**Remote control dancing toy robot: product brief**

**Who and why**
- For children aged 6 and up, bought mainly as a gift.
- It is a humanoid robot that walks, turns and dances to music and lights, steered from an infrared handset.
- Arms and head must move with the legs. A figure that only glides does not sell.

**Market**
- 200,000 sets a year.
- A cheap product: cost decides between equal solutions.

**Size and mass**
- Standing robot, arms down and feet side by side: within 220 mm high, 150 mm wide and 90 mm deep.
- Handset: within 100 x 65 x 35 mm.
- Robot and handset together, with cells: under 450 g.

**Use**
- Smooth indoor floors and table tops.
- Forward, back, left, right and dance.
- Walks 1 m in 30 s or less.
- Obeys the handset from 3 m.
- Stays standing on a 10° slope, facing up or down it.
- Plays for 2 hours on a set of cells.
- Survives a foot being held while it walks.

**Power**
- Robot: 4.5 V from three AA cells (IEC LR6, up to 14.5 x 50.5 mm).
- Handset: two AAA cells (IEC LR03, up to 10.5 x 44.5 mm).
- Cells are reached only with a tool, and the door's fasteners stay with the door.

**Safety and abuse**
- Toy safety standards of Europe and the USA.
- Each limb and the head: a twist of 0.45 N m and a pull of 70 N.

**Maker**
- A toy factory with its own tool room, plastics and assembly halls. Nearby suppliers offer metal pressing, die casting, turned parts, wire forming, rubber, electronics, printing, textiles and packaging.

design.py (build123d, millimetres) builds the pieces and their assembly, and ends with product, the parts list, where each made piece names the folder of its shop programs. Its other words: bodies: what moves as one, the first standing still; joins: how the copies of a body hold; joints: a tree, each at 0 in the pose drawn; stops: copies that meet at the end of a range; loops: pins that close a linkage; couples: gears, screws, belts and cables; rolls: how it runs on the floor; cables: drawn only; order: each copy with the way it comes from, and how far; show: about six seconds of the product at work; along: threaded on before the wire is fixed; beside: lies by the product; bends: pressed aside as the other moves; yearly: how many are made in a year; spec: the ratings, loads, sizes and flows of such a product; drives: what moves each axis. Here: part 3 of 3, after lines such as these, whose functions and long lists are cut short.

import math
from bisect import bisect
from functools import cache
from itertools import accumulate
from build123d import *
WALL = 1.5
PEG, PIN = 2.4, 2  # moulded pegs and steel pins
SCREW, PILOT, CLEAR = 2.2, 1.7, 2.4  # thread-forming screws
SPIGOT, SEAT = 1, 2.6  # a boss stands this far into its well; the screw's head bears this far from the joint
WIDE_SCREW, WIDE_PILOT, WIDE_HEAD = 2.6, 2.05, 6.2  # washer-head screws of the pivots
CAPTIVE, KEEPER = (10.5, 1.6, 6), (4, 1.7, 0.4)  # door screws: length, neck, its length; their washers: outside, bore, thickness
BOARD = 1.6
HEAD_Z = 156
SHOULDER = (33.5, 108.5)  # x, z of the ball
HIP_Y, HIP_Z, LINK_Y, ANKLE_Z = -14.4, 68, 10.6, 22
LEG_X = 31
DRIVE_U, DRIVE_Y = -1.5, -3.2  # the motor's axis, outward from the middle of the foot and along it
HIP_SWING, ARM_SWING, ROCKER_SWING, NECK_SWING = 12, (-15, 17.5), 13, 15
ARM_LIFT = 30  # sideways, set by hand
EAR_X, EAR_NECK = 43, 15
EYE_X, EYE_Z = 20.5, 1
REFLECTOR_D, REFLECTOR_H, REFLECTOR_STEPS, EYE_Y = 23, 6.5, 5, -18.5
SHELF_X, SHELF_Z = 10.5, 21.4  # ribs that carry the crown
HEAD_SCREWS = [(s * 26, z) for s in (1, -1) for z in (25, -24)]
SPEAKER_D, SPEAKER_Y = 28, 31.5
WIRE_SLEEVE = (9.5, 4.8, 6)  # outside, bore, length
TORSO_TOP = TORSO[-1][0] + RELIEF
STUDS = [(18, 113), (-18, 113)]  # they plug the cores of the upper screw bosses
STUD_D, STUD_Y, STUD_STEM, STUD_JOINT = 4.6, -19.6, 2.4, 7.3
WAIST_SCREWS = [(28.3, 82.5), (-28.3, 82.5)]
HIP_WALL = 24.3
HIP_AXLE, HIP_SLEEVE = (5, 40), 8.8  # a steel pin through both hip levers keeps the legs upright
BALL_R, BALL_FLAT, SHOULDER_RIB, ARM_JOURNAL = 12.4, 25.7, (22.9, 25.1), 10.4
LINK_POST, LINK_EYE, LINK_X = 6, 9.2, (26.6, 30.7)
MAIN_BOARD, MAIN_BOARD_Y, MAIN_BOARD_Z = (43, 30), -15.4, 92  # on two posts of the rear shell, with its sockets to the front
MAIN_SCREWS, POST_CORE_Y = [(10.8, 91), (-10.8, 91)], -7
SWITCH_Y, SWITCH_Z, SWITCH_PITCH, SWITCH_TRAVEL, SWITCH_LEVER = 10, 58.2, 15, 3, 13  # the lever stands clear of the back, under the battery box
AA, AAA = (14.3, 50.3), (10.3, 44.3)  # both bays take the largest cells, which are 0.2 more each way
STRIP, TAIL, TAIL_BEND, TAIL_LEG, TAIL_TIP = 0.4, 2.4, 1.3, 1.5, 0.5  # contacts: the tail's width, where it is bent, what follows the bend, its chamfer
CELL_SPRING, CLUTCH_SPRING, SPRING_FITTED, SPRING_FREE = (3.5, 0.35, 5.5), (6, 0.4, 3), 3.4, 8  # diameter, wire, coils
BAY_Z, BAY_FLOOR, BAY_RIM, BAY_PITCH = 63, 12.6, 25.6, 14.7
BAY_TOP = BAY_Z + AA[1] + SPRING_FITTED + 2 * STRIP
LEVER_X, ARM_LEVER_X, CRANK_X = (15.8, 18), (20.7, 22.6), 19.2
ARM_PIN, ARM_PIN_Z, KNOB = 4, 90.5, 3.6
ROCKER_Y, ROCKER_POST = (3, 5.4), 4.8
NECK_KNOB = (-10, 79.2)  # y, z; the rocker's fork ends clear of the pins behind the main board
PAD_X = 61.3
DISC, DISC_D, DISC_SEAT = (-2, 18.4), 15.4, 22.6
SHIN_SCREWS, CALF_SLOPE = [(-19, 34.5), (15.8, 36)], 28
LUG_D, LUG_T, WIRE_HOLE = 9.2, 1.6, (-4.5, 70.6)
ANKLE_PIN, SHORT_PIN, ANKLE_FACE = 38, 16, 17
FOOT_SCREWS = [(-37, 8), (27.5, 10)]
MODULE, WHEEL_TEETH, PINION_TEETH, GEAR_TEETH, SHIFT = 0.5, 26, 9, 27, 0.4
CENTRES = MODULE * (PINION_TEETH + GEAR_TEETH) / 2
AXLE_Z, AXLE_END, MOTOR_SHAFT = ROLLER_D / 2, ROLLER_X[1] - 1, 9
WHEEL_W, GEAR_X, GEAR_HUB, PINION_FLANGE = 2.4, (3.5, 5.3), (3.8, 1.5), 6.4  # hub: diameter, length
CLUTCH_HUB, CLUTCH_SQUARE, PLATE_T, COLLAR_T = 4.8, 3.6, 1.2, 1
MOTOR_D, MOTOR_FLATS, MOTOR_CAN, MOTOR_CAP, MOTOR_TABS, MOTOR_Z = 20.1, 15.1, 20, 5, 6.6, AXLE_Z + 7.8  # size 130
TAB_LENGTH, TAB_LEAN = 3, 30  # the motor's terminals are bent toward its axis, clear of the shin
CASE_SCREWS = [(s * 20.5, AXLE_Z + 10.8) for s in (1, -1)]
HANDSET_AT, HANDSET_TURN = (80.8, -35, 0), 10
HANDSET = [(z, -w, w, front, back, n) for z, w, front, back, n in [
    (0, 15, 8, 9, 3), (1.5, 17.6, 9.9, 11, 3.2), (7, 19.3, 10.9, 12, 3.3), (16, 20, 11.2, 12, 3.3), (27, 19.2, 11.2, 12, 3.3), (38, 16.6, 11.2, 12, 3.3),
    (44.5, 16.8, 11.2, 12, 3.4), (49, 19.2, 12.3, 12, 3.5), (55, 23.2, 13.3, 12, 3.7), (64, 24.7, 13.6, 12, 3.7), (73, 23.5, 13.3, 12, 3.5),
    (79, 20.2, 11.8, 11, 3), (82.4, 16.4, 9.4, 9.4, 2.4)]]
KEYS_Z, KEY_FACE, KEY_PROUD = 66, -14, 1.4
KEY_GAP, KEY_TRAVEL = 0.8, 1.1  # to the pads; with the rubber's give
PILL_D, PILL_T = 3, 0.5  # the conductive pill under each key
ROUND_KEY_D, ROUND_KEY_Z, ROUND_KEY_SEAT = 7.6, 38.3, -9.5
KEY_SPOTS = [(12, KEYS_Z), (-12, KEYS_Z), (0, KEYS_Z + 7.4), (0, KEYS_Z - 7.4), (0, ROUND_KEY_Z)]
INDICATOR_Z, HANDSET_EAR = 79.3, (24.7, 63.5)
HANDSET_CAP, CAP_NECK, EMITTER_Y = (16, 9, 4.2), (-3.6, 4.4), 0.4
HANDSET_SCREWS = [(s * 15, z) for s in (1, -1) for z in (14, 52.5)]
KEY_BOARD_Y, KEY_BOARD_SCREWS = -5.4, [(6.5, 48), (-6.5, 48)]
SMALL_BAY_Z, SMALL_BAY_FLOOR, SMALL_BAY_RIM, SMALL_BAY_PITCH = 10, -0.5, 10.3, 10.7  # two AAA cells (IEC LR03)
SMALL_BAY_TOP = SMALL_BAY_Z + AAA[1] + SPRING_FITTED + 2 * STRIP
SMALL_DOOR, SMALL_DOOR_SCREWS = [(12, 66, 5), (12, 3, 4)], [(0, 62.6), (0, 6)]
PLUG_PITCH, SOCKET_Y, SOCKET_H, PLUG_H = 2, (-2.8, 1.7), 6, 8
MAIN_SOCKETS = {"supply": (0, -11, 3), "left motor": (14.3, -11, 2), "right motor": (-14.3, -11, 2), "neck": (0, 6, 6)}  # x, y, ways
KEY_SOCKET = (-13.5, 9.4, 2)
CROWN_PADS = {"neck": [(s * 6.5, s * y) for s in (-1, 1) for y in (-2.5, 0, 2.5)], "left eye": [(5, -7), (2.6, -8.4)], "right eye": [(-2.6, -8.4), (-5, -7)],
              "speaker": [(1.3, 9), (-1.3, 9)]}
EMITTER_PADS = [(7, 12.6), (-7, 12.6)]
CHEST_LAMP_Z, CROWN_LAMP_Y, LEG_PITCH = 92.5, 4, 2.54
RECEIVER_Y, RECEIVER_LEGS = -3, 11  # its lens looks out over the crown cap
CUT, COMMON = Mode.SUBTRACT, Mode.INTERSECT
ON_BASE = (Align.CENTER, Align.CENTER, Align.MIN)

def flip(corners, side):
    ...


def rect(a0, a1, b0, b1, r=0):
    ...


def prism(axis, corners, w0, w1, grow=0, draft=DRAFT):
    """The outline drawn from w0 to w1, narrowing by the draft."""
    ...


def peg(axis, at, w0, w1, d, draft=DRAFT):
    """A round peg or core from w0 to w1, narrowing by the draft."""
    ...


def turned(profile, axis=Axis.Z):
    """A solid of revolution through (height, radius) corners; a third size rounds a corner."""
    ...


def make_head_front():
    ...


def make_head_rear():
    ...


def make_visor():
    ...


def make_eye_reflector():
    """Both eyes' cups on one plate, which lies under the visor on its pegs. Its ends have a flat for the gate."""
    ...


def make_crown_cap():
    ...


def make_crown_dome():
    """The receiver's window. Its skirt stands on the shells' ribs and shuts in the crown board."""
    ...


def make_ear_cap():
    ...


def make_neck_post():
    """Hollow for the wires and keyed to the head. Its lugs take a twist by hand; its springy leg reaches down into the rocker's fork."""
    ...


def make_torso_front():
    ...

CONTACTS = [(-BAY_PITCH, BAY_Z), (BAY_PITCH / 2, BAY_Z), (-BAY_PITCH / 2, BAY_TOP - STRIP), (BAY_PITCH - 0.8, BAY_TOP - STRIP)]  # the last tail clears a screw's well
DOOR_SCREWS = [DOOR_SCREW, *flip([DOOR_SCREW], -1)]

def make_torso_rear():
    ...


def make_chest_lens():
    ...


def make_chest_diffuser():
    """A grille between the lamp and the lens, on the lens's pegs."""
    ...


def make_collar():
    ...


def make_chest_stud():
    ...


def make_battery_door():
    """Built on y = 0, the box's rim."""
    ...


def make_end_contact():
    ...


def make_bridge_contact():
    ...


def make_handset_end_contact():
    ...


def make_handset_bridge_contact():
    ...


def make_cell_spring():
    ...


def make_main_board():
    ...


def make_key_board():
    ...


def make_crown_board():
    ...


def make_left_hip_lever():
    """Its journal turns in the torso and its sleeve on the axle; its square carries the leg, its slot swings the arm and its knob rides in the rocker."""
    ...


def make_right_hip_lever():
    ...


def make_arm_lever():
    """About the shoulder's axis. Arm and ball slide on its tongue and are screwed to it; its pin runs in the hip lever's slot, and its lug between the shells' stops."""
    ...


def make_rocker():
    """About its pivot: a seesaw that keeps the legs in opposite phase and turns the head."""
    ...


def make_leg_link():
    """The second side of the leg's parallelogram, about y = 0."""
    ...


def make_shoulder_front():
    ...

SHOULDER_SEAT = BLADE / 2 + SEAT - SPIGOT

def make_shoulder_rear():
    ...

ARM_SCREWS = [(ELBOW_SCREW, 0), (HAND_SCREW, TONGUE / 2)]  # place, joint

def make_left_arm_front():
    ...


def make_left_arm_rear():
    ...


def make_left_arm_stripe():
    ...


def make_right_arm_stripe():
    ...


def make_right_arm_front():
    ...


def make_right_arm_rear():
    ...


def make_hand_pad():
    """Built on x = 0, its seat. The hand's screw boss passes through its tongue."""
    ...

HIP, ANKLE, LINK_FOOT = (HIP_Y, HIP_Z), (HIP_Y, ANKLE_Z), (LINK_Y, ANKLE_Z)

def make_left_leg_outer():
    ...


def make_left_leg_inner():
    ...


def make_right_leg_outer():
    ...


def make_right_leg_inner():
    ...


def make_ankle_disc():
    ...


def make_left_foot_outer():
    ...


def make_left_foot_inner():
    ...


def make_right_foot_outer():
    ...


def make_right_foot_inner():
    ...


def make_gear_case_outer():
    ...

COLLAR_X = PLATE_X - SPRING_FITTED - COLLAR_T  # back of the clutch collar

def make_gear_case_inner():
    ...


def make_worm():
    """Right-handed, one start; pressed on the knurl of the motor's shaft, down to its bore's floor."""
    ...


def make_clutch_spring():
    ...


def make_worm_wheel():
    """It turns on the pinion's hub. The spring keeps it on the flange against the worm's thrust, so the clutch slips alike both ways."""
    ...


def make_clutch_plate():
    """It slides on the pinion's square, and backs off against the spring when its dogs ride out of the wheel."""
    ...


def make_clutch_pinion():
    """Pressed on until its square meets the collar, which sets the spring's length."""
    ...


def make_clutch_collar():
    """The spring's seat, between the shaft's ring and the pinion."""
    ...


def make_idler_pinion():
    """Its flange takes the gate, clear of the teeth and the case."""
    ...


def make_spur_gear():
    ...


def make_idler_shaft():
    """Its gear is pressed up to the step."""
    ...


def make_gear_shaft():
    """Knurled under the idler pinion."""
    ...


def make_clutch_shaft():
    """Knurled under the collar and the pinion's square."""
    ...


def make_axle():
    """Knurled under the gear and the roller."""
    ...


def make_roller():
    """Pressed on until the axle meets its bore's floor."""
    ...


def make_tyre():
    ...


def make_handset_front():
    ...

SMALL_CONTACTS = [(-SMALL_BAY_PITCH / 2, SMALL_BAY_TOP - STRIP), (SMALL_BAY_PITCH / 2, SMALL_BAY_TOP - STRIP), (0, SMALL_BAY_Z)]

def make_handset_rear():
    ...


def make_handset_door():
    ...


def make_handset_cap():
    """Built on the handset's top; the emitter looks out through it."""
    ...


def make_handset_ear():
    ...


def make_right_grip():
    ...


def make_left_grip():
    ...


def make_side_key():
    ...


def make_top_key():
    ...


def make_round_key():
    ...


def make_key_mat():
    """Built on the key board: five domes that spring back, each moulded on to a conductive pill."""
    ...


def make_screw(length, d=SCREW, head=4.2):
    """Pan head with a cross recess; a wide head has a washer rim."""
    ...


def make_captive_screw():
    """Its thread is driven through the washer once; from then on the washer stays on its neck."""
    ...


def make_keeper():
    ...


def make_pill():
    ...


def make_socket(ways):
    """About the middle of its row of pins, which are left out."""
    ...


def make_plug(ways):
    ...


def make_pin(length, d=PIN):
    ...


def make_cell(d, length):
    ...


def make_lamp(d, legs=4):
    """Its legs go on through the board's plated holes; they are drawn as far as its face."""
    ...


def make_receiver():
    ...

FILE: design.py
def make_motor():
    top = (Align.CENTER, Align.CENTER, Align.MAX)
    with BuildPart() as motor:
        for less_d, start, length in ((0, 0, MOTOR_CAN), (1, -MOTOR_CAN, MOTOR_CAP)):  # can and end cap
            with BuildSketch(Plane.XY.offset(start)):
                Circle((MOTOR_D - less_d) / 2)
                Rectangle(MOTOR_D + 1, MOTOR_FLATS - less_d, mode=COMMON)
            extrude(amount=-length)
        Cylinder(3.05, 1.6, align=ON_BASE)
        Cylinder(PIN / 2 + 0.02, 5.2, mode=CUT)
        with Locations((0, 0, -MOTOR_CAN - MOTOR_CAP)):
            Cylinder(3.05, 1.5, align=top)
        with Locations(*(DOWN * on_terminal(k) for k in SIDES)):
            Box(0.4, 2, TAB_LENGTH + 0.5, align=top)  # terminals, rooted in the end cap
    return motor.part


def make_lead_sleeve():
    """About the tip of a motor's terminal: shrunk over the solder joint and the wire."""
    with BuildPart() as sleeve:
        add(prism("z", rect(-0.8, 0.8, -1.5, 1.5, 0.6), -2.4, 2.1, draft=0))
        add([prism("z", rect(-0.2, 0.2, -1, 1), -3, 0, draft=0), peg("z", (0, 0), 0, 3, 0.9, 0)], mode=CUT)
    return sleeve.part


def make_wire_sleeve():
    outside, bore, length = WIRE_SLEEVE
    with BuildPart() as sleeve:
        Cylinder(outside / 2, length, align=ON_BASE)
        Hole(bore / 2)
    return sleeve.part


def make_motor_shaft():
    with BuildPart() as shaft:
        add(turned([(-2.5, 0), (-2.5, PIN / 2), (MOTOR_SHAFT - 0.2, PIN / 2), (MOTOR_SHAFT, PIN / 2 - 0.2), (MOTOR_SHAFT, 0)]))
    return shaft.part


def make_speaker():
    r = SPEAKER_D / 2
    with BuildPart() as speaker:
        add(turned([(0, r), (-1.1, r), (-1.1, r - 2), (-3.1, 11), (-3.1, 6.7), (-5, 6.7), (-5, 0), (-0.8, 0), (-1.9, 4.8), (-0.6, r - 2), (0, r - 2)]))
        with Locations((0, -8.9, -3.4)):
            Box(5, 3.6, 0.7)  # terminals
    return speaker.part


def make_switch_body():
    with BuildPart() as switch:
        add([prism("z", rect(-9.75, 9.75, -2.9, 2.9, 1), -0.5, 0, draft=0), prism("z", rect(-5.2, 5.2, -2.8, 2.8), -5.5, -0.5, draft=0)])
        Box(3.2 + SWITCH_TRAVEL, 3.2, 4, mode=CUT)
        with Locations((SWITCH_PITCH / 2, 0), (-SWITCH_PITCH / 2, 0)):
            Hole(CLEAR / 2)
        with Locations((0, 0, -6.7)), GridLocations(3, 0, 3, 1):
            Box(0.4, 1.4, 2.4)
    return switch.part


def make_switch_lever():
    with BuildPart() as lever:
        with Locations((-SWITCH_TRAVEL / 2, 0, -1.95)):
            Box(3, 3, 1.95 + SWITCH_LEVER, align=ON_BASE)
    return lever.part


# ---- Places

SIDES = (1, -1)  # left, right
TO_FRONT, TO_BACK, TO_LEFT, DOWN = Rot(90, 0, 0), Rot(-90, 0, 0), Plane.YZ.location, Rot(180, 0, 0)
IN_HEAD = Pos(0, 0, HEAD_Z)
IN_HANDSET = Location(HANDSET_AT, (0, 0, HANDSET_TURN))

CELL_Y, SMALL_CELL_Y = BAY_FLOOR + AA[0] / 2 + 0.1, SMALL_BAY_FLOOR + AAA[0] / 2 + 0.1
CELLS = [(-BAY_PITCH, 1), (0, -1), (BAY_PITCH, 1)]  # x, and the way that plus points
SMALL_CELLS = [(-SMALL_BAY_PITCH / 2, 1), (SMALL_BAY_PITCH / 2, -1)]
ON_MAIN_BOARD, ON_CROWN_BOARD = Pos(0, MAIN_BOARD_Y, MAIN_BOARD_Z) * TO_FRONT, IN_HEAD * Pos(0, 0, SHELF_Z)
ON_KEY_BOARD = IN_HANDSET * Pos(0, KEY_BOARD_Y + BOARD, KEYS_Z) * TO_FRONT
SOCKETS = {**{name: (ON_MAIN_BOARD * Pos(x, y, BOARD), ways) for name, (x, y, ways) in MAIN_SOCKETS.items()},
           "handset": (ON_KEY_BOARD * Pos(*KEY_SOCKET[:2]) * Rot(0, 180, 0), KEY_SOCKET[2])}
ON_KEY_MAT, PILLS = IN_HANDSET * Pos(0, KEY_BOARD_Y, KEYS_Z) * TO_FRONT, [Pos(x, z - KEYS_Z, KEY_GAP) for x, z in KEY_SPOTS]
EMITTER_Z, TERMINAL_Z = HANDSET[-1][0] - 2, MOTOR_Z + MOTOR_CAN + MOTOR_CAP + TAB_LENGTH


def facing(side):
    """Turns a piece of the left side round for the right."""
    return Rot(0, 0, 90 - 90 * side)


def outward(side, x, y, z):
    """A place on that side whose z points away from the middle."""
    return Pos(side * x, y, z) * facing(side) * TO_LEFT


def in_shoulder(side):
    return Pos(side * SHOULDER[0], 0, SHOULDER[1]) * Rot(0, 90 - 90 * side, 0)


def in_drive(side):
    return Pos(side * (LEG_X + DRIVE_U), DRIVE_Y, 0) * facing(side)


def in_row(side, place, x=0):
    """One of the gear case's five shafts, -2 to 2."""
    return in_drive(side) * Pos(x, place * CENTRES, AXLE_Z) * TO_LEFT


def on_terminal(way, rise=0):
    """At the tip of one of a motor's terminals, from the can's front; z runs along the terminal."""
    return Pos(way * MOTOR_TABS, 0, MOTOR_CAN + MOTOR_CAP) * Rot(0, -way * TAB_LEAN, 0) * Pos(0, 0, TAB_LENGTH + rise)


def in_slot(x, y, z):
    """A contact at either end of a bay, its tail bent toward the middle."""
    return Pos(x, y, z) if z in (BAY_Z, SMALL_BAY_Z) else Pos(x, y, z + STRIP) * Rot(0, 180, 0)


def in_bay(x, way, y, bottom, top, rise=0):
    """At the minus end of a cell."""
    return Pos(x, y, (bottom if way > 0 else top) + way * (STRIP + rise)) * Rot(90 - 90 * way, 0, 0)


if __name__ == "__main__":
    long_screw, screw, rocker_screw, hip_screw = make_screw(8), make_screw(6.5), make_screw(8, WIDE_SCREW, WIDE_HEAD), make_screw(10, WIDE_SCREW, WIDE_HEAD)
    ear, stud, arm_lever, pad, link, disc = make_ear_cap(), make_chest_stud(), make_arm_lever(), make_hand_pad(), make_leg_link(), make_ankle_disc()
    big_lamp, small_lamp, spring, cell, small_cell = make_lamp(5), make_lamp(3), make_cell_spring(), make_cell(*AA), make_cell(*AAA)
    end_contact, bridge_contact, small_contact = make_end_contact(), make_bridge_contact(), make_handset_end_contact()
    case_outer, case_inner, motor, motor_shaft, worm, wheel = make_gear_case_outer(), make_gear_case_inner(), make_motor(), make_motor_shaft(), make_worm(), make_worm_wheel()
    clutch_pinion, clutch_collar, idler_pinion, gear, idler_shaft = make_clutch_pinion(), make_clutch_collar(), make_idler_pinion(), make_spur_gear(), make_idler_shaft()
    roller, tyre, axle, gear_shaft, clutch_spring = make_roller(), make_tyre(), make_axle(), make_gear_shaft(), make_clutch_spring()
    short_pin, ankle_pin, shoulder_screw = make_pin(SHORT_PIN), make_pin(ANKLE_PIN), make_screw(13)
    shoulder_front, shoulder_rear, sleeve = make_shoulder_front(), make_shoulder_rear(), make_lead_sleeve()
    small_ear, side_key, top_key = make_handset_ear(), make_side_key(), make_top_key()
    captive_screw, keeper, pill, clutch_plate, clutch_shaft = make_captive_screw(), make_keeper(), make_pill(), make_clutch_plate(), make_clutch_shaft()
    sockets, plugs = ({name: place * make(ways) for name, (place, ways) in SOCKETS.items()} for make in (make_socket, make_plug))
    turned_round = Pos(0, 0, sum(GEAR_X)) * DOWN
    on_keys = IN_HANDSET * Pos(0, KEY_FACE + WALL, KEYS_Z) * TO_FRONT
    assembly = Compound(children=[
        Pos(0, 0, 0) * make_torso_rear(),  # Torso rear-1
        Pos(0, 0, 0) * make_torso_front(),  # Torso front-1
        Pos(0, 0, 0) * make_chest_lens(),  # Chest lens-1
        Pos(0, 0, 0) * make_chest_diffuser(),  # Chest diffuser-1
        Pos(0, 0, 0) * make_collar(),  # Collar-1
        *[Pos(x, STUD_Y, z) * TO_FRONT * stud for x, z in STUDS],  # Chest stud
        *[Pos(x, joint + SEAT, z) * TO_BACK * long_screw for places, joint in ((WAIST_SCREWS, 0), (STUDS, STUD_JOINT)) for x, z in places],  # Torso screw
        ON_MAIN_BOARD * make_main_board(),  # Main board-1
        *[Pos(x, MAIN_BOARD_Y - BOARD, z) * TO_FRONT * screw for x, z in MAIN_SCREWS],  # Board screw
        Pos(0, MAIN_BOARD_Y - BOARD - 4, CHEST_LAMP_Z) * TO_FRONT * small_lamp,  # Chest lamp-1
        sockets["supply"],  # Supply socket-1
        plugs["supply"],  # Supply plug-1
        *[sockets[f"{side} motor"] for side in ("left", "right")],  # Motor socket
        *[plugs[f"{side} motor"] for side in ("left", "right")],  # Motor plug
        sockets["neck"],  # Neck socket-1
        plugs["neck"],  # Neck plug-1
        Pos(0, SWITCH_Y, SWITCH_Z) * TO_BACK * make_switch_body(),  # Switch body-1
        Pos(0, SWITCH_Y, SWITCH_Z) * TO_BACK * make_switch_lever(),  # Switch lever-1
        *[Pos(s * SWITCH_PITCH / 2, SWITCH_Y - 0.5, SWITCH_Z) * TO_FRONT * screw for s in SIDES],  # Switch screw
        *[in_slot(x, BAY_FLOOR, z) * end_contact for x, z in CONTACTS[::3]],  # End contact
        *[in_slot(x, BAY_FLOOR, z) * bridge_contact for x, z in CONTACTS[1:3]],  # Bridge contact
        *[in_bay(x, way, CELL_Y, BAY_Z, BAY_TOP) * spring for x, way in CELLS],  # Cell spring
        *[in_bay(x, way, CELL_Y, BAY_Z, BAY_TOP, SPRING_FITTED) * cell for x, way in CELLS],  # AA cell
        Pos(0, BAY_RIM, 0) * make_battery_door(),  # Battery door-1
        *[Pos(x, BAY_RIM + WALL, z) * TO_BACK * captive_screw for x, z in DOOR_SCREWS],  # Door screw
        *[Pos(x, BAY_RIM - KEEPER[2] - 0.1, z) * TO_BACK * keeper for x, z in DOOR_SCREWS],  # Door washer
        Pos(0, 0, HIP_Z) * make_rocker(),  # Rocker-1
        Pos(0, ROCKER_Y[0] - 0.15, HIP_Z) * TO_FRONT * rocker_screw,  # Rocker screw-1
        Pos(0, 0, 0) * make_neck_post(),  # Neck post-1
        Pos(0, 0, TORSO_TOP - 1) * make_wire_sleeve(),  # Wire sleeve-1
        IN_HEAD * make_head_front(),  # Head front-1
        IN_HEAD * make_head_rear(),  # Head rear-1
        IN_HEAD * make_visor(),  # Visor-1
        IN_HEAD * make_eye_reflector(),  # Eye reflector-1
        *[IN_HEAD * Pos(s * EYE_X, EYE_Y, EYE_Z) * TO_FRONT * big_lamp for s in SIDES],  # Eye lamp
        IN_HEAD * make_crown_cap(),  # Crown cap-1
        IN_HEAD * make_crown_dome(),  # Crown dome-1
        ON_CROWN_BOARD * make_crown_board(),  # Crown board-1
        ON_CROWN_BOARD * Pos(0, CROWN_LAMP_Y, BOARD + 4) * small_lamp,  # Crown lamp-1
        ON_CROWN_BOARD * Pos(0, RECEIVER_Y, BOARD) * make_receiver(),  # Infrared receiver-1
        *[outward(s, EAR_X, 0, HEAD_Z) * ear for s in SIDES],  # Ear cap
        IN_HEAD * Pos(0, SPEAKER_Y, 0) * TO_BACK * make_speaker(),  # Speaker-1
        *[IN_HEAD * Pos(x, SEAT, z) * TO_BACK * long_screw for x, z in HEAD_SCREWS],  # Head screw
        Pos(0, 0, 0) * make_left_arm_front(),  # Left arm front-1
        Pos(0, 0, 0) * make_left_arm_rear(),  # Left arm rear-1
        Pos(0, 0, 0) * make_right_arm_front(),  # Right arm front-1
        Pos(0, 0, 0) * make_right_arm_rear(),  # Right arm rear-1
        Pos(0, 0, 0) * make_left_arm_stripe(),  # Left arm stripe-1
        Pos(0, 0, 0) * make_right_arm_stripe(),  # Right arm stripe-1
        *[Pos(0, 0, SHOULDER[1]) * facing(s) * arm_lever for s in SIDES],  # Arm lever
        *[Pos(s * PAD_X, 0, 0) * facing(s) * pad for s in SIDES],  # Hand pad
        *[Pos(s * x, joint + SEAT, z) * TO_BACK * long_screw for s in SIDES for (x, z), joint in ARM_SCREWS],  # Arm screw
        *[in_shoulder(s) * shoulder_front for s in SIDES],  # Shoulder front
        *[in_shoulder(s) * shoulder_rear for s in SIDES],  # Shoulder rear
        *[in_shoulder(s) * Pos(0, SHOULDER_SEAT, 0) * TO_BACK * shoulder_screw for s in SIDES],  # Shoulder screw
        Pos(0, 0, 0) * make_left_hip_lever(),  # Left hip lever-1
        Pos(0, 0, 0) * make_right_hip_lever(),  # Right hip lever-1
        outward(1, -HIP_AXLE[1] / 2, *HIP) * make_pin(*HIP_AXLE[::-1]),  # Hip axle-1
        Pos(LEG_X, 0, 0) * make_left_leg_outer(),  # Left leg outer-1
        Pos(LEG_X, 0, 0) * make_left_leg_inner(),  # Left leg inner-1
        Pos(-LEG_X, 0, 0) * make_right_leg_outer(),  # Right leg outer-1
        Pos(-LEG_X, 0, 0) * make_right_leg_inner(),  # Right leg inner-1
        *[outward(s, LEG_X + LUG_T, *HIP) * hip_screw for s in SIDES],  # Hip screw
        *[outward(-s, SEAT - LEG_X, *at) * long_screw for s in SIDES for at in SHIN_SCREWS],  # Shin screw
        *[outward(face, face * s * LEG_X + DISC_SEAT, *DISC) * disc for s in SIDES for face in SIDES],  # Ankle disc
        *[Pos(0, LINK_Y, ANKLE_Z) * facing(s) * link for s in SIDES],  # Leg link
        Pos(LEG_X, 0, 0) * make_left_foot_outer(),  # Left foot outer-1
        Pos(LEG_X, 0, 0) * make_left_foot_inner(),  # Left foot inner-1
        Pos(-LEG_X, 0, 0) * make_right_foot_outer(),  # Right foot outer-1
        Pos(-LEG_X, 0, 0) * make_right_foot_inner(),  # Right foot inner-1
        *[outward(-s, SEAT - LEG_X, *at) * long_screw for s in SIDES for at in FOOT_SCREWS],  # Foot screw
        *[outward(s, LEG_X - ANKLE_PIN / 2, *ANKLE) * ankle_pin for s in SIDES],  # Ankle pin
        *[outward(s, LEG_X - SHORT_PIN / 2 - 2, *LINK_FOOT) * short_pin for s in SIDES],  # Link pin
        *[in_drive(s) * case_outer for s in SIDES],  # Gear case outer
        *[in_drive(s) * case_inner for s in SIDES],  # Gear case inner
        *[in_drive(s) * outward(-1, 1.6, *at) * screw for s in SIDES for at in CASE_SCREWS],  # Case screw
        *[in_drive(s) * Pos(0, 0, MOTOR_Z) * DOWN * motor for s in SIDES],  # Motor
        *[in_drive(s) * Pos(0, 0, MOTOR_Z) * DOWN * motor_shaft for s in SIDES],  # Motor shaft
        *[in_drive(s) * Pos(0, 0, MOTOR_Z) * on_terminal(k) * sleeve for s in SIDES for k in SIDES],  # Lead sleeve
        *[in_drive(s) * Pos(0, 0, AXLE_Z) * Rot(0, 0, 90) * worm for s in SIDES],  # Worm
        *[in_row(s, 1) * wheel for s in SIDES],  # Worm wheel
        *[in_row(s, 1) * clutch_pinion for s in SIDES],  # Clutch pinion
        *[in_row(s, 1) * clutch_plate for s in SIDES],  # Clutch plate
        *[in_row(s, 1, COLLAR_X + COLLAR_T) * clutch_spring for s in SIDES],  # Clutch spring
        *[in_row(s, 1) * clutch_collar for s in SIDES],  # Clutch collar
        *[in_row(s, 1) * clutch_shaft for s in SIDES],  # Clutch shaft
        *[in_row(s, -1) * gear_shaft for s in SIDES],  # Gear shaft
        *[in_row(s, -1) * idler_pinion for s in SIDES],  # Idler pinion
        *[in_row(s, 0) * idler_shaft for s in SIDES],  # Idler shaft
        *[in_row(s, k) * (Pos() if k else turned_round) * gear for s in SIDES for k in (2, 0, -2)],  # Spur gear
        *[in_row(s, k) * axle for s in SIDES for k in (2, -2)],  # Axle
        *[in_row(s, k) * roller for s in SIDES for k in (2, -2)],  # Roller
        *[in_row(s, k) * tyre for s in SIDES for k in (2, -2)],  # Tyre
        IN_HANDSET * make_handset_front(),  # Handset front-1
        IN_HANDSET * make_handset_rear(),  # Handset rear-1
        IN_HANDSET * Pos(0, 0, HANDSET[-1][0]) * make_handset_cap(),  # Handset cap-1
        *[IN_HANDSET * outward(s, HANDSET_EAR[0] + 0.15, 0, HANDSET_EAR[1]) * small_ear for s in SIDES],  # Handset ear
        IN_HANDSET * make_right_grip(),  # Right grip-1
        IN_HANDSET * make_left_grip(),  # Left grip-1
        *[on_keys * Rot(0, 0, turn) * side_key for turn in (0, 180)],  # Side key
        *[on_keys * Rot(0, 0, turn) * top_key for turn in (0, 180)],  # Top key
        IN_HANDSET * Pos(0, ROUND_KEY_SEAT, ROUND_KEY_Z) * TO_FRONT * make_round_key(),  # Round key-1
        ON_KEY_MAT * make_key_mat(),  # Key mat-1
        *[ON_KEY_MAT * place * pill for place in PILLS],  # Contact pill
        ON_KEY_BOARD * make_key_board(),  # Key board-1
        sockets["handset"],  # Handset socket-1
        plugs["handset"],  # Handset plug-1
        *[IN_HANDSET * Pos(x, KEY_BOARD_Y + BOARD, z) * TO_BACK * screw for x, z in KEY_BOARD_SCREWS],  # Key board screw
        IN_HANDSET * Pos(0, KEY_BOARD_Y - 2, INDICATOR_Z) * TO_FRONT * make_lamp(3, 2),  # Indicator-1
        IN_HANDSET * Pos(0, EMITTER_Y, EMITTER_Z) * big_lamp,  # Infrared emitter-1
        *[IN_HANDSET * in_slot(x, SMALL_BAY_FLOOR, z) * small_contact for x, z in SMALL_CONTACTS[:2]],  # Handset end contact
        IN_HANDSET * Pos(0, SMALL_BAY_FLOOR, SMALL_BAY_Z) * make_handset_bridge_contact(),  # Handset bridge contact-1
        *[IN_HANDSET * in_bay(x, way, SMALL_CELL_Y, SMALL_BAY_Z, SMALL_BAY_TOP) * spring for x, way in SMALL_CELLS],  # Handset spring
        *[IN_HANDSET * in_bay(x, way, SMALL_CELL_Y, SMALL_BAY_Z, SMALL_BAY_TOP, SPRING_FITTED) * small_cell for x, way in SMALL_CELLS],  # AAA cell
        IN_HANDSET * Pos(0, SMALL_BAY_RIM, 0) * make_handset_door(),  # Handset door-1
        *[IN_HANDSET * Pos(x, SEAT, z) * TO_BACK * long_screw for x, z in HANDSET_SCREWS],  # Handset screw
        *[IN_HANDSET * Pos(x, SMALL_BAY_RIM + WALL, z) * TO_BACK * captive_screw for x, z in SMALL_DOOR_SCREWS],  # Handset door screw
        *[IN_HANDSET * Pos(x, SMALL_BAY_RIM - KEEPER[2] - 0.1, z) * TO_BACK * keeper for x, z in SMALL_DOOR_SCREWS],  # Handset door washer
    ])


# ---- Product

WHITE, BLACK, GREY, BLUE, NATURAL = "#f3f0e6 plastic", "#121214 plastic", "#8b8e93 plastic", "#1519b8 translucent plastic", "#ecebe4 plastic"
MOTOR_NAME, SWITCH_NAME = "small brushed DC motor 130 with knurled shaft, 6 V, 12500 rpm", "slide switch with ears, SPDT, 19.5 x 5.8, 3 mm travel, lever 13 long, 2 A 12 V"


def washer_head(length):
    return {"bought": f"washer-head tapping screw {WIDE_SCREW} x {length}", "material": "steel", "finish": "zinc steel", "grams": length / 20,
            "threads": [{"male": True, "d": WIDE_SCREW, "pitch": -1.1, "from": [0, 0, 0], "to": [0, 0, -length]}]}


def made(material, finish, *names, **more):
    return {name: {"folder": name.lower().replace(" ", "_"), "material": material, "finish": finish, **more} for name in names}


def bought(what, *names, **more):
    return {name: {"bought": what, **more} for name in names}


def connector(name, socket):
    ways, nylon = SOCKETS[socket][1], {"material": "PA6", "finish": NATURAL}
    return {**bought(f"keyed header connector JST B{ways}B-PH-K, {ways} ways, 2 A", f"{name} socket", grams=0.05 * ways, **nylon),
            **bought(f"keyed crimp plug connector JST PHR-{ways}, {ways} ways, 2 A", f"{name} plug", grams=0.05 * ways, **nylon)}


def copies(name, *numbers):
    return [f"{name}-{n}" for n in numbers]


def ones(*names):
    return [f"{name}-1" for name in names]


def both_sides(*parts):
    return [f"{side} {part}" for side in ("Left", "Right") for part in parts]


PIECES = {
    **made("ABS", WHITE, "Torso rear", "Torso front", "Battery door", "Head front", "Head rear", "Handset front", "Handset rear", "Handset door",
           "Shoulder front", "Shoulder rear", *both_sides("arm front", "arm rear", "leg outer", "leg inner")),
    **made("ABS", BLACK, "Collar", "Chest stud", "Crown cap", "Ear cap", "Hand pad", "Ankle disc",
           *both_sides("arm stripe", "foot outer", "foot inner")),
    **made("acetal (POM)", BLACK, "Neck post", "Leg link", "Gear case outer", "Gear case inner"),
    **made("ABS", "#55575c plastic", "Handset cap", "Handset ear", *both_sides("grip")),
    **made("ABS", GREY, "Side key", "Top key", "Round key"),
    **made("ABS", BLUE, "Eye reflector", "Chest diffuser"),
    **made("PC", "#1a24d0 clear plastic", "Visor", "Chest lens"),
    **made("PC", BLUE, "Crown dome"),
    **made("acetal (POM)", NATURAL, "Rocker", "Arm lever", "Worm wheel", "Spur gear", "Clutch collar", "Roller", *both_sides("hip lever")),
    **made("PA6", NATURAL, "Worm", "Clutch pinion", "Clutch plate", "Idler pinion"),
    **made("TPE", "#9aa1a8 rubber", "Tyre"),
    **made("silicone", "light grey rubber", "Key mat"),
    **made("cold-heading steel C10C", "nickel", "Idler shaft", "Gear shaft", "Clutch shaft", "Axle"),
    **made("brass C260", "nickel", "End contact", "Bridge contact", "Handset end contact", "Handset bridge contact", set=True),
    **made("spring steel", "nickel", "Cell spring", "Handset spring", folder="cell_spring"), **made("spring steel", "nickel", "Clutch spring"),
    **made("FR4", "green", "Main board", "Crown board", "Key board"),
    **bought("TAPPING 2.2x8", "Torso screw", "Head screw", "Arm screw", "Shin screw", "Foot screw", "Handset screw"),
    **bought("TAPPING 2.2x6.5", "Board screw", "Case screw", "Switch screw", "Key board screw"),
    **bought(f"captive pan-head tapping screw {SCREW} x {CAPTIVE[0]}, with reduced shank", "Door screw", "Handset door screw", material="steel", finish="zinc steel", grams=0.3,
             threads=[{"male": True, "d": SCREW, "pitch": -0.8, "from": [0, 0, -CAPTIVE[2]], "to": [0, 0, -CAPTIVE[0]]}]),
    **bought("nylon retaining washer {} x {} x {}".format(*KEEPER), "Door washer", "Handset door washer", material="PA6", finish=NATURAL, grams=0.005, flexible=True),
    **bought(f"conductive carbon pill {PILL_D} x {PILL_T}, under 100 ohm", "Contact pill", material="silicone", finish="black rubber", grams=0.005),
    **connector("Supply", "supply"), **connector("Motor", "left motor"), **connector("Neck", "neck"), **connector("Handset", "handset"),
    **bought("ISO2338 {}x{}".format(*HIP_AXLE), "Hip axle"),
    **bought("TAPPING 2.2x13", "Shoulder screw"),
    "Hip screw": washer_head(10), "Rocker screw": washer_head(8),
    **bought(f"ISO2338 2x{ANKLE_PIN}", "Ankle pin"), **bought(f"ISO2338 2x{SHORT_PIN}", "Link pin"),
    **bought("CELL AA", "AA cell", grams=23), **bought("CELL AAA", "AAA cell", grams=11.5),
    **bought(MOTOR_NAME, "Motor", material="steel", finish="zinc steel", grams=16.6),
    **bought(MOTOR_NAME, "Motor shaft", material="steel", finish="steel", grams=0.27),
    **bought("heat-shrink sleeve 2.4 x 4.5", "Lead sleeve", material="PVC", finish="black plastic", grams=0.02),
    **bought("silicone tube 9.5 x 4.8, 6 long", "Wire sleeve", material="silicone", finish="white rubber", grams=0.35),
    **bought(SWITCH_NAME, "Switch body", material="steel", finish="zinc steel", grams=1),
    **bought(SWITCH_NAME, "Switch lever", material="acetal (POM)", finish="black plastic", grams=0.1),
    **bought("mylar-cone toy loudspeaker, 28 mm, 8 ohm, 0.5 W", "Speaker", material="steel", finish="zinc steel", grams=5.5),
    **bought("white LED, 5 mm, 20 mA", "Eye lamp", material="epoxy", finish="clear", grams=0.3),
    **bought("white LED, 3 mm, 20 mA", "Chest lamp", material="epoxy", finish="clear", grams=0.15),
    **bought("blue LED, 3 mm, 20 mA", "Crown lamp", material="epoxy", finish="clear", grams=0.15),
    **bought("red LED, 3 mm, 20 mA", "Indicator", material="epoxy", finish="#a01418 plastic", grams=0.15),
    **bought("infrared LED 940 nm, 5 mm, 1.3 V, 0.03 W", "Infrared emitter", material="epoxy", finish="clear", grams=0.3),
    **bought("infrared receiver module 38 kHz, 2.5 to 5.5 V", "Infrared receiver", material="epoxy", finish="black plastic", grams=0.4),
}
X, Y, Z = Vector(1, 0, 0), Vector(0, 1, 0), Vector(0, 0, 1)
HANDSET_BACK = Y.rotate(Axis.Z, HANDSET_TURN)
KEYS = {"right key": "Side key-1", "left key": "Side key-2", "forward key": "Top key-1", "back key": "Top key-2", "dance key": "Round key-1"}


def hinge(name, on, at, axis, swing=None, moves=None):
    span = swing if isinstance(swing, tuple) else swing and (-swing, swing)
    return {"name": name, "type": "hinge", "on": on, "moves": moves or name, "at": at, "axis": axis, **({"range": span} if swing else {})}


def knob_in_fork(fork, knob, at, centre):
    """A knob between two blades, where the two hinges' axes cross at centre: it slides round that point."""
    arm = Vector(at) - Vector(centre)
    return {"between": [fork, knob], "type": "slot", "at": at, "axis": arm.normalized(), "along": arm.cross(arm.cross(Y)).normalized()}


def step(what, way, travel, **more):
    return {"put": [what] if isinstance(what, str) else what, "from": way, "travel": travel, **more}


def group(name, first, *steps):
    return {"group": name, "steps": [{"put": [first] if isinstance(first, str) else first}, *steps]}


def limb(s):
    """Bodies, joints, joins, loops, couples and sub-assemblies of one side's arm, leg and foot."""
    side, Side, n, out = ("left", "Left", 1, X) if s > 0 else ("right", "Right", 2, -X)
    one, two, three = lambda name: f"{name}-{n}", lambda name: copies(name, 2 * n - 1, 2 * n), lambda name: copies(name, 3 * n - 2, 3 * n - 1, 3 * n)
    own = lambda name: f"{Side} {name}-1"
    ball, arm, leg, foot, link, motor, clutch, idler, pinion = (f"{side} {b}" for b in ("ball", "arm", "leg", "foot", "link", "motor", "clutch", "idler", "pinion"))
    near, far = (f"{side} {end} roller" for end in ("rear", "front")[::s])  # the first lies beside the clutch
    gears, axles, rollers, tyres, shafts, discs = three("Spur gear"), two("Axle"), two("Roller"), two("Tyre"), [one("Clutch shaft"), one("Gear shaft")], two("Ankle disc")[::s]
    row = lambda place: in_row(s, place).position
    return {
        "bodies": {
            ball: [*map(one, ("Arm lever", "Shoulder front", "Shoulder rear", "Shoulder screw"))],
            arm: [own("arm front"), own("arm rear"), own("arm stripe"), one("Hand pad"), *two("Arm screw")],
            leg: [own("leg outer"), own("leg inner"), own("hip lever"), one("Hip screw"), *two("Shin screw"), *discs],
            link: [one("Leg link")],
            foot: [own("foot outer"), own("foot inner"), *two("Foot screw"), *two("Case screw"), *two("Lead sleeve"),
                   *map(one, ("Ankle pin", "Link pin", "Gear case outer", "Gear case inner", "Motor"))],
            motor: [one("Motor shaft"), one("Worm")],
            clutch: [shafts[0], *map(one, ("Worm wheel", "Clutch pinion", "Clutch plate", "Clutch spring", "Clutch collar"))],
            idler: [one("Idler shaft"), gears[1]], pinion: [shafts[1], one("Idler pinion")],
            near: [axles[0], gears[0], rollers[0], tyres[0]], far: [axles[1], gears[2], rollers[1], tyres[1]]},
        "joints": [
            # The leg swings when its foot rolls past the other, and the two self-locking worms hold it through the floor
            {**hinge(f"{side} hip", "torso", (s * LEG_X, *HIP), X, HIP_SWING, leg), "holds_by": "load"},
            hinge(f"{side} ankle", leg, (s * LEG_X, *ANKLE), X, HIP_SWING, foot),
            hinge(link, "torso", (s * sum(LINK_X) / 2, LINK_Y, HIP_Z), X, HIP_SWING),
            hinge(f"{side} shoulder", "torso", (s * SHOULDER[0], 0, SHOULDER[1]), X, ARM_SWING, ball),
            {**hinge(f"{side} lift", ball, (s * SHOULDER[0], 0, SHOULDER[1]), -s * Y, (0, ARM_LIFT), arm), "holds_by": [one("Shoulder rear"), own("arm rear")]},
            hinge(near, foot, row(2), X), hinge(clutch, foot, row(1), X), hinge(idler, foot, row(0), X), hinge(pinion, foot, row(-1), X), hinge(far, foot, row(-2), X),
            hinge(motor, foot, row(0), -s * Z)],
        "stops": [{"joint": f"{side} hip", "at": -HIP_SWING, "between": [own("hip lever"), "Torso rear-1"]},  # backward, the other leg's stop acts through the rocker
                  *({"joint": f"{side} shoulder", "at": end, "between": [one("Arm lever"), shell]} for end, shell in zip(ARM_SWING, ones("Torso front", "Torso rear"))),
                  {"joint": "neck", "at": s * NECK_SWING, "between": ["Neck post-1", "Torso rear-1"]},
                  *({"joint": f"{side} lift", "at": end, "between": [own("arm rear"), one("Shoulder rear")]} for end in (0, ARM_LIFT))],
        "loops": [
            {"between": [link, foot], "at": (s * sum(LINK_X) / 2, *LINK_FOOT), "axis": X},
            {"between": [leg, ball], "type": "slot", "at": (s * sum(LEVER_X) / 2, 0, ARM_PIN_Z), "axis": X, "along": Z},
            knob_in_fork("rocker", leg, (s * sum(LEVER_X) / 2, sum(ROCKER_Y) / 2, HIP_Z), (0, *HIP))],
        "couples": [
            {"follows": clutch, "drive": near, "ratio": -GEAR_TEETH / PINION_TEETH, "between": [one("Clutch pinion"), gears[0]]},
            {"follows": motor, "drive": clutch, "ratio": -WHEEL_TEETH, "between": [one("Worm"), one("Worm wheel")]},
            {"follows": idler, "drive": clutch, "ratio": -PINION_TEETH / GEAR_TEETH, "between": [gears[1], one("Clutch pinion")]},
            {"follows": pinion, "drive": idler, "ratio": -GEAR_TEETH / PINION_TEETH, "between": [one("Idler pinion"), gears[1]]},
            {"follows": far, "drive": pinion, "ratio": -PINION_TEETH / GEAR_TEETH, "between": [gears[2], one("Idler pinion")]}],
        # On 4.5 V the motor gives 0.5 mN m at 7600 rpm, and 2.1 at stall behind its bridge and fuse; 78 to 1 at 40 % makes 15 mN m and 97 mm/s.
        # The clutch slips at 38 mN m either way, under the 50 that the stalled motor gives even with a dry worm.
        "drives": [{"joint": near, "by": [one("Motor"), one("Motor shaft")], "rated": 0.015, "peak": 0.038, "speed": 585}],
        "joins": [[a, b, how] for how, pairs in {
            "press": [(one("Worm"), one("Motor shaft")), (one("Clutch pinion"), shafts[0]), (one("Clutch collar"), shafts[0]), (one("Idler pinion"), shafts[1]),
                      (gears[1], one("Idler shaft")), *zip(gears[::2], axles), *zip(rollers, axles), (one("Motor plug"), one("Motor socket")),
                      *zip(tyres, rollers), *((sleeve, one("Motor")) for sleeve in two("Lead sleeve"))],  # tyres are stretched on and sleeves shrunk on
            "glue": [(discs[0], own("leg outer")), (discs[1], own("leg inner")), (own("arm stripe"), own("arm front")), (one("Chest stud"), "Torso front-1"),
                     (own("grip"), "Handset front-1")]}.items() for a, b in pairs],
        "wheels": [[near, tyres[0]], [far, tyres[1]]],
        "order": [
            group(motor, [one("Motor"), one("Motor shaft")], step(one("Worm"), -Z, 12),
                  *(step(sleeve, Z.rotate(Axis.Y, -s * k * TAB_LEAN), 4) for sleeve, k in zip(two("Lead sleeve"), SIDES))),
            group(clutch, shafts[0], *(step(one(part), out, 16) for part in ("Clutch collar", "Clutch spring", "Clutch plate", "Worm wheel", "Clutch pinion"))),
            group(pinion, shafts[1], step(one("Idler pinion"), out, 6)),
            *(group(f"{side} axle {k}", axles[k], step(gears[2 * k], out, 12)) for k in (0, 1)),
            *(group(f"{side} wheel {k}", rollers[k], step(tyres[k], out, 8)) for k in (0, 1)),
            group(f"{side} case", one("Gear case outer"), step(one("Idler shaft"), out, 14), step(gears[1], -out, 10), step(f"@{side} axle 0", -out, 18),
                  step(f"@{side} axle 1", -out, 18), step(f"@{pinion}", -out, 12), step(f"@{clutch}", -out, 12), step(f"@{motor}", -out, 16),
                  step(one("Gear case inner"), -out, 20), step(two("Case screw"), -out, 16), step(f"@{side} wheel 0", out, 10), step(f"@{side} wheel 1", out, 10)),
            group(foot, own("foot outer"), step(f"@{side} case", -out, 25), step(one("Link pin"), -out, 16), step(one("Leg link"), -out, 16),
                  step(own("foot inner"), -out, 25), step(two("Foot screw"), -out, 25), step(one("Ankle pin"), out, 42)),
            group(leg, own("leg outer"), step(discs[0], out, 6), step(f"@{foot}", -out, 30), step(own("leg inner"), -out, 30), step(two("Shin screw"), -out, 30),
                  step(discs[1], -out, 6)),
            group(f"{side} levers", own("hip lever"), step(one("Arm lever"), out, 8)),
            group(arm, own("arm front"), step(own("arm stripe"), -Y, 8), step(one("Hand pad"), Y, 16), step(own("arm rear"), Y, 16), step(two("Arm screw"), Y, 18),
                  step(one("Shoulder front"), -Y, 14), step(one("Shoulder rear"), Y, 14))],
        "legs": [step(f"@{leg}", out, 30), step(one("Hip screw"), out, 20)],
        "arms": [step(f"@{arm}", out, 20), step(one("Shoulder screw"), Y, 18)]}


LIMBS = [limb(s) for s in SIDES]
STRIDE = 2 * (HIP_Z - ANKLE_Z) * math.sin(math.radians(HIP_SWING))  # the torso's travel while one foot rolls and the other stands


def of_limbs(key):
    return [entry for side in LIMBS for entry in side[key]]


def wire(colour, d=0.8, **stretches):
    """Stranded wire, 30 AWG at 0.8 and 26 AWG at 1, through points on each body in turn. It is crimped at a plug; other ends are soldered and anchored with glue."""
    return {"d": d, "finish": f"{colour} plastic", "through": [[body.replace("_", " "), Vector(p)] for body, points in stretches.items() for p in points]}


def lead(board, pad, face, rise):
    """From a pad, straight off the board's face."""
    return [(board * Pos(*pad, face + h)).position for h in (0, rise)]


def plugged(socket, way):
    """Into one way of a plug."""
    place, ways = SOCKETS[socket]
    return lead(place, ((way - (ways - 1) / 2) * PLUG_PITCH, 0), PLUG_H, 1.2)[::-1]

def motor_wire(s, k):
    side, lane = "left" if s > 0 else "right", k - 0.5
    x, (y, z) = LEG_X + DRIVE_U, WIRE_HOLE
    pin, level = MAIN_SOCKETS["left motor"][0] + lane * PLUG_PITCH, MAIN_BOARD_Z + MAIN_SOCKETS["left motor"][1] - 4.1 - 1.2 * lane
    ways = {f"{side}_foot": [(in_drive(1) * Pos(0, 0, MOTOR_Z) * on_terminal(2 * lane, rise)).position for rise in (0, 2.2)],
            f"{side}_leg": [(x + 1 + lane * 5, DRIVE_Y + lane, TERMINAL_Z + 5), (x + 1, y + 1.3 * lane, 57), (x + 1, y + 1.3 * lane, z - 4), (x - 1.5, y + 1.3 * lane, z + 2)],
            "torso": [(HIP_WALL + 1.2, y + 1.3 * lane, 76.4), (23.4, y - 4 + lane, 78 - 1.2 * lane), (23, -16, 78.4 - 1.3 * lane), (pin + 4.6, -22, level), (pin + 0.6, -26.4, level)]}
    ways = {body: flip(points, s) for body, points in ways.items()}
    ways["torso"] += plugged(f"{side} motor", k if s > 0 else 1 - k)
    return wire(("red", "black")[k], 1, **ways)


def neck_wire(k, colour):
    plug, end = plugged("neck", k), CROWN_PADS["neck"][k]
    pin, (x, y) = plug[0].X, (math.copysign(1.3, end[0]), end[1] * 0.6)
    wide = pin + math.copysign(4, pin)  # round the neck's leg
    return wire(colour, torso=[*plug[::-1], (pin, -27.6, 100.6), (pin, -25.2, 104), (wide, -18.5, 108.6), (wide, -9, 107.5), (wide * 0.7, y, 108.5)],
                head=[(x, y, 115), (x, y, 127), (end[0], end[1], 150), *lead(ON_CROWN_BOARD, end, 0, -4)[::-1]])


def supply_wire(colour, way, *points):
    """Under the hip axle and up the front of the main board."""
    plug = plugged("supply", way)
    return wire(colour, 1, torso=[*points, *((plug[0].X, y, z) for y, z in ((-14, 60.5), (-21.5, 66), (-26, 74.5), (-27.7, 78.4))), *plug])


def in_handset(*points):
    return [(IN_HANDSET * Pos(p)).position for p in points]


# Rails: three AA cells give 4.5 V, 1.5 A at most, on 26 AWG through the slide switch and the supply plug to the main board's resettable fuse and reverse guard;
#   the switch is the only stop. The controller has a rail of its own behind a diode, and the receiver a filter.
#   The handset's two AAA cells give 3 V, 0.04 A in pulses, through a plug to the key board's own fuse and reverse guard.
# Each foot motor (0.2 A running, 0.45 A when its clutch slips, 0.55 A stalled): a bridge of four transistors on the main board, through a fuse that trips at 0.5 A, a plug
#   and two 26 AWG wires up its leg. The controller reads each bridge's shunt, and stops a motor that takes over 0.35 A for a second.
# Through the neck plug to the crown board: plus, ground, the receiver's output, the lines of the crown lamp and the eye lamps, and the music chip's line to the speaker.
# The chest lamp is on the main board. The handset's emitter hangs on the key board's transistor. There are no brakes, encoders or fans.
# All plugs go in while the shells are open; no wire runs to the torso's front shell.
TAIL_L, TAIL_END, SWITCH_PIN_Y = TAIL_BEND + 2 * STRIP, 2 * STRIP + TAIL_LEG / 2, SWITCH_Y - 7.9
CABLES = [
    wire("red", 1, torso=[(CONTACTS[3][0], BAY_FLOOR - TAIL_L, BAY_TOP - TAIL_END), (12.8, 7.8, 114), (9, 8.5, 106), (6, 9, 96), (6.3, 9, 84), (11.5, 8.8, 72), (12.2, 8.3, 63),
                          (12, 4, 57.5), (7.5, -1, 57.5), (SWITCH_TRAVEL, SWITCH_PIN_Y, SWITCH_Z)]),
    supply_wire("orange", 2, (0, SWITCH_PIN_Y, SWITCH_Z), (0.5, -4, SWITCH_Z)),
    supply_wire("black", 0, (-BAY_PITCH, BAY_FLOOR - TAIL_L, BAY_Z + TAIL_END), (-13.8, 7.6, 60.8), (-12.5, 4, 57.5), (-8, -5, 58)),
    *(motor_wire(s, k) for s in SIDES for k in (0, 1)),
    *(neck_wire(k, colour) for k, colour in enumerate(("red", "black", "yellow", "blue", "white", "green"))),
    *(wire(colour, head=[(x, EYE_Y + 4, HEAD_Z + EYE_Z), (x, EYE_Y + 9, HEAD_Z + EYE_Z - 2), (x, -2, HEAD_Z - 12), (x * 0.8, 6, HEAD_Z - 4), (x * 0.55, 0, HEAD_Z + 7),
                         *lead(ON_CROWN_BOARD, pad, 0, -6)[::-1]])
      for s, eye in zip(SIDES, ("left eye", "right eye")) for x, pad, colour in zip((s * EYE_X + LEG_PITCH / 2, s * EYE_X - LEG_PITCH / 2), CROWN_PADS[eye], ("white", "black"))),
    *(wire(colour, head=[(pad[0], SPEAKER_Y - 3.8, HEAD_Z + 8.9), (pad[0], 20, HEAD_Z + 9.5), *lead(ON_CROWN_BOARD, pad, 0, -5)[::-1]])
      for pad, colour in zip(CROWN_PADS["speaker"], ("red", "green"))),
    # The handset's lead lies in a loop above the bay, so that it is plugged in before the shells close.
    *(wire(colour, torso=[*in_handset((x, SMALL_BAY_FLOOR - TAIL_L, z + STRIP - TAIL_END), (x + 2, -2.7, 59.8 - k), (12 + k, -2.7, 59.8 - k), (16 + k, 1, 63),
                                      (13 + k, 4, 67.6 + k), (-9, 4, 67.6 + k), (-12.5 - 2 * k, 7.4, 72)), *plugged("handset", k)])
      for k, ((x, z), colour) in enumerate(zip(SMALL_CONTACTS, ("red", "black")))),
    *(wire(colour, torso=[*in_handset((s * LEG_PITCH / 2, EMITTER_Y, EMITTER_Z - 4), (s * 4.5, EMITTER_Y, EMITTER_Z - 4.6)), *lead(ON_KEY_BOARD, pad, 0, -2)[::-1]])
      for s, pad, colour in zip(SIDES, EMITTER_PADS, ("black", "white")))]

ON_BOARD = {part: [*ones(f"Supply {part}", f"Neck {part}"), *copies(f"Motor {part}", 1, 2)] for part in ("socket", "plug")}

product = {
    "name": "Infrared dancing toy robot with handset",
    "yearly": 200000,
    "pieces": PIECES,
    "bodies": {
        "torso": ["Torso rear-1"],
        "head": [*ones("Neck post", "Wire sleeve", "Head front", "Head rear", "Visor", "Eye reflector", "Crown cap", "Crown dome", "Crown board", "Crown lamp", "Infrared receiver", "Speaker"),
                 *(c for name in ("Eye lamp", "Ear cap") for c in copies(name, 1, 2)), *copies("Head screw", 1, 2, 3, 4)],
        "rocker": ["Rocker-1"], "switch": ["Switch lever-1"], **LIMBS[0]["bodies"], **LIMBS[1]["bodies"], **{name: [key] for name, key in KEYS.items()}},
    "joins": [
        *of_limbs("joins"),  # glue: solvent cement on the mouldings, hot melt on lamps, speaker and board; stake: a tail bent over
        ["Visor-1", "Head front-1", "glue"], ["Chest lens-1", "Torso front-1", "glue"], ["Collar-1", "Torso front-1", "glue"], ["Speaker-1", "Head rear-1", "glue"],
        ["Infrared emitter-1", "Handset cap-1", "glue"], *([lamp, "Eye reflector-1", "glue"] for lamp in copies("Eye lamp", 1, 2)),
        *([pill, "Key mat-1", "overmould"] for pill in copies("Contact pill", 1, 2, 3, 4, 5)),
        *([f"{name} plug-1", f"{name} socket-1", "press"] for name in ("Supply", "Neck", "Handset")),
        ["Wire sleeve-1", "Neck post-1", "press"], ["Crown dome-1", "Crown cap-1", "glue"], ["Crown board-1", "Crown dome-1", "glue"],
        *([part, "Torso rear-1", "stake"] for part in copies("End contact", 1, 2) + copies("Bridge contact", 1, 2)),
        *([part, "Handset rear-1", "stake"] for part in copies("Handset end contact", 1, 2) + ones("Handset bridge contact")),
        *([a, b, "solder"] for a, b in [
            *((socket, "Main board-1") for socket in ON_BOARD["socket"]), ("Handset socket-1", "Key board-1"),
            ("Chest lamp-1", "Main board-1"), ("Crown lamp-1", "Crown board-1"), ("Infrared receiver-1", "Crown board-1"), ("Indicator-1", "Key board-1"),
            ("Cell spring-1", "End contact-1"), ("Cell spring-2", "Bridge contact-2"), ("Cell spring-3", "Bridge contact-1"),
            ("Handset spring-1", "Handset bridge contact-1"), ("Handset spring-2", "Handset end contact-2")])],
    "joints": [
        *of_limbs("joints"),
        hinge("rocker", "torso", (0, sum(ROCKER_Y) / 2, HIP_Z), Y, ROCKER_SWING), hinge("neck", "torso", (0, 0, TORSO_TOP), Z, NECK_SWING, "head"),
        {"name": "switch", "type": "slide", "on": "torso", "moves": "switch", "at": (0, SWITCH_Y, SWITCH_Z), "axis": X, "range": [0, SWITCH_TRAVEL]},
        *({"name": name, "type": "slide", "on": "torso", "moves": name, "at": (IN_HANDSET * Pos(x, KEY_FACE, z)).position, "axis": HANDSET_BACK, "range": [0, KEY_TRAVEL]}
          for name, (x, z) in zip(KEYS, KEY_SPOTS))],
    "stops": of_limbs("stops"),
    "loops": [*of_limbs("loops"), knob_in_fork("rocker", "head", (0, *NECK_KNOB), (0, 0, HIP_Z))],
    "couples": of_limbs("couples"),
    "drives": of_limbs("drives"),
    "bends": [["Key mat-1", key] for key in KEYS.values()],
    "rolls": {"along": -Y, "wheels": of_limbs("wheels")},
    "beside": ones("Handset front", "Handset rear"),
    "cables": CABLES,
    "order": [
        *of_limbs("order"),
        group("crown", "Crown board-1", step(ones("Crown lamp", "Infrared receiver"), Z, 10), step("Crown dome-1", Z, 25), step("Crown cap-1", Z, 25)),
        group("neck", "Neck post-1", step("Wire sleeve-1", Z, 8)),
        group("face", "Head front-1", step("Eye reflector-1", -Y, 22), step(copies("Eye lamp", 1, 2), Y, 25), step("Visor-1", -Y, 18)),
        group("head", "Head rear-1", step("Speaker-1", -Y, 35), step("@crown", -Y, 35), step(copies("Ear cap", 1, 2), -Y, 22), step("@neck", -Y, 22),
              step("@face", -Y, 40), step(copies("Head screw", 1, 2, 3, 4), Y, 35)),
        group("main board", "Main board-1", step(["Chest lamp-1", *ON_BOARD["socket"]], -Y, 10)),
        group("chest", "Torso front-1", step("Chest diffuser-1", -Y, 14), step(ones("Chest lens", "Collar"), -Y, 14)),
        group("hips", "Hip axle-1", step("@left levers", X, 25), step("@right levers", -X, 25)),
        *(group(f"contact {k}", plate, step(spring, way * Z, 6)) for k, (plate, spring, way) in enumerate([
            ("End contact-1", "Cell spring-1", 1), ("Bridge contact-2", "Cell spring-2", -1), ("Bridge contact-1", "Cell spring-3", 1),
            ("Handset bridge contact-1", "Handset spring-1", 1), ("Handset end contact-2", "Handset spring-2", -1)])),
        {"put": ["Torso rear-1"]},
        *(step(what, Y, 20) for what in ("@contact 0", "@contact 1", "@contact 2", "End contact-2")),
        step(ones("Switch body", "Switch lever"), -Y, 25), step(copies("Switch screw", 1, 2), -Y, 25),
        step("Rocker-1", -Y, 35), step("Rocker screw-1", -Y, 35), step("@hips", -Y, 40), step("@head", -Y, 45), *of_limbs("legs"),
        step("@main board", -Y, 30), step(copies("Board screw", 1, 2), -Y, 25), step(ON_BOARD["plug"], -Y, 15),
        step("@chest", -Y, 45), step(copies("Torso screw", 1, 2, 3, 4), Y, 30), step(copies("Chest stud", 1, 2), -Y, 12),
        *of_limbs("arms"),
        step(copies("AA cell", 1, 2, 3), Y, 20), step(copies("Door washer", 1, 2), Y, 5), step("Battery door-1", Y, 10), step(copies("Door screw", 1, 2), Y, 14),
        group("key board", "Key board-1", step("Indicator-1", -HANDSET_BACK, 8), step("Handset socket-1", HANDSET_BACK, 8)),
        group("key mat", copies("Contact pill", 1, 2, 3, 4, 5), step("Key mat-1", -HANDSET_BACK, 5)),
        group("handset cap", "Handset cap-1", step("Infrared emitter-1", -Z, 14)),
        group("handset back", "Handset rear-1", *(step(what, HANDSET_BACK, 18) for what in ("@contact 3", "@contact 4", "Handset end contact-1"))),
        group("handset", "Handset front-1", step(ones("Left grip", "Right grip"), -HANDSET_BACK, 14), step(list(KEYS.values()), HANDSET_BACK, 20), step("@key mat", HANDSET_BACK, 18),
              step("@key board", HANDSET_BACK, 18), step(copies("Key board screw", 1, 2), HANDSET_BACK, 15), step("@handset cap", HANDSET_BACK, 12),
              step(copies("Handset ear", 1, 2), HANDSET_BACK, 12), step("Handset plug-1", HANDSET_BACK, 10), step("@handset back", HANDSET_BACK, 18),
              step(copies("Handset screw", 1, 2, 3, 4), HANDSET_BACK, 20), step(copies("AAA cell", 1, 2), HANDSET_BACK, 16), step(copies("Handset door washer", 1, 2), HANDSET_BACK, 5),
              step("Handset door-1", HANDSET_BACK, 6), step(copies("Handset door screw", 1, 2), HANDSET_BACK, 14)),
        step("@handset", Z, 10)],
    "show": [
        {"move": {"switch": SWITCH_TRAVEL}, "seconds": 0.3}, {"light": True, "seconds": 0.3},
        *({"move": {"left hip": HIP_SWING * (-1) ** (k + 1), "roll": round((k + 0.5) * STRIDE)}, "seconds": 0.7} for k in range(5)),
        {"move": {"left hip": 0, "roll": 0}, "seconds": 1.4},
        *({"move": {"left lift": angle, "right lift": angle}, "seconds": 0.5} for angle in (ARM_LIFT, 0))],
    "spec": {"size": [None, None, 200], "grams": 385, "volts": 4.5, "watts": 3, "run_hours": 2,
             # Abuse as in the toy standards: a twist of 0.45 N m on each limb, and a pull of 70 N.
             "loads": [*({"joint": joint, "newton_metres": 0.45} for joint in ("neck", "left shoulder", "left lift", "left hip")),
                       {"on": "Head front-1", "newtons": 70, "way": Z, "at": (0, 0, HEAD_Z)},
                       {"on": "Left arm front-1", "newtons": 70, "way": X, "at": (SHOULDER[0] + BALL_R, 0, SHOULDER[1])},
                       {"on": "Left foot outer-1", "newtons": 70, "way": -Z, "at": (LEG_X, *ANKLE)}]},
}
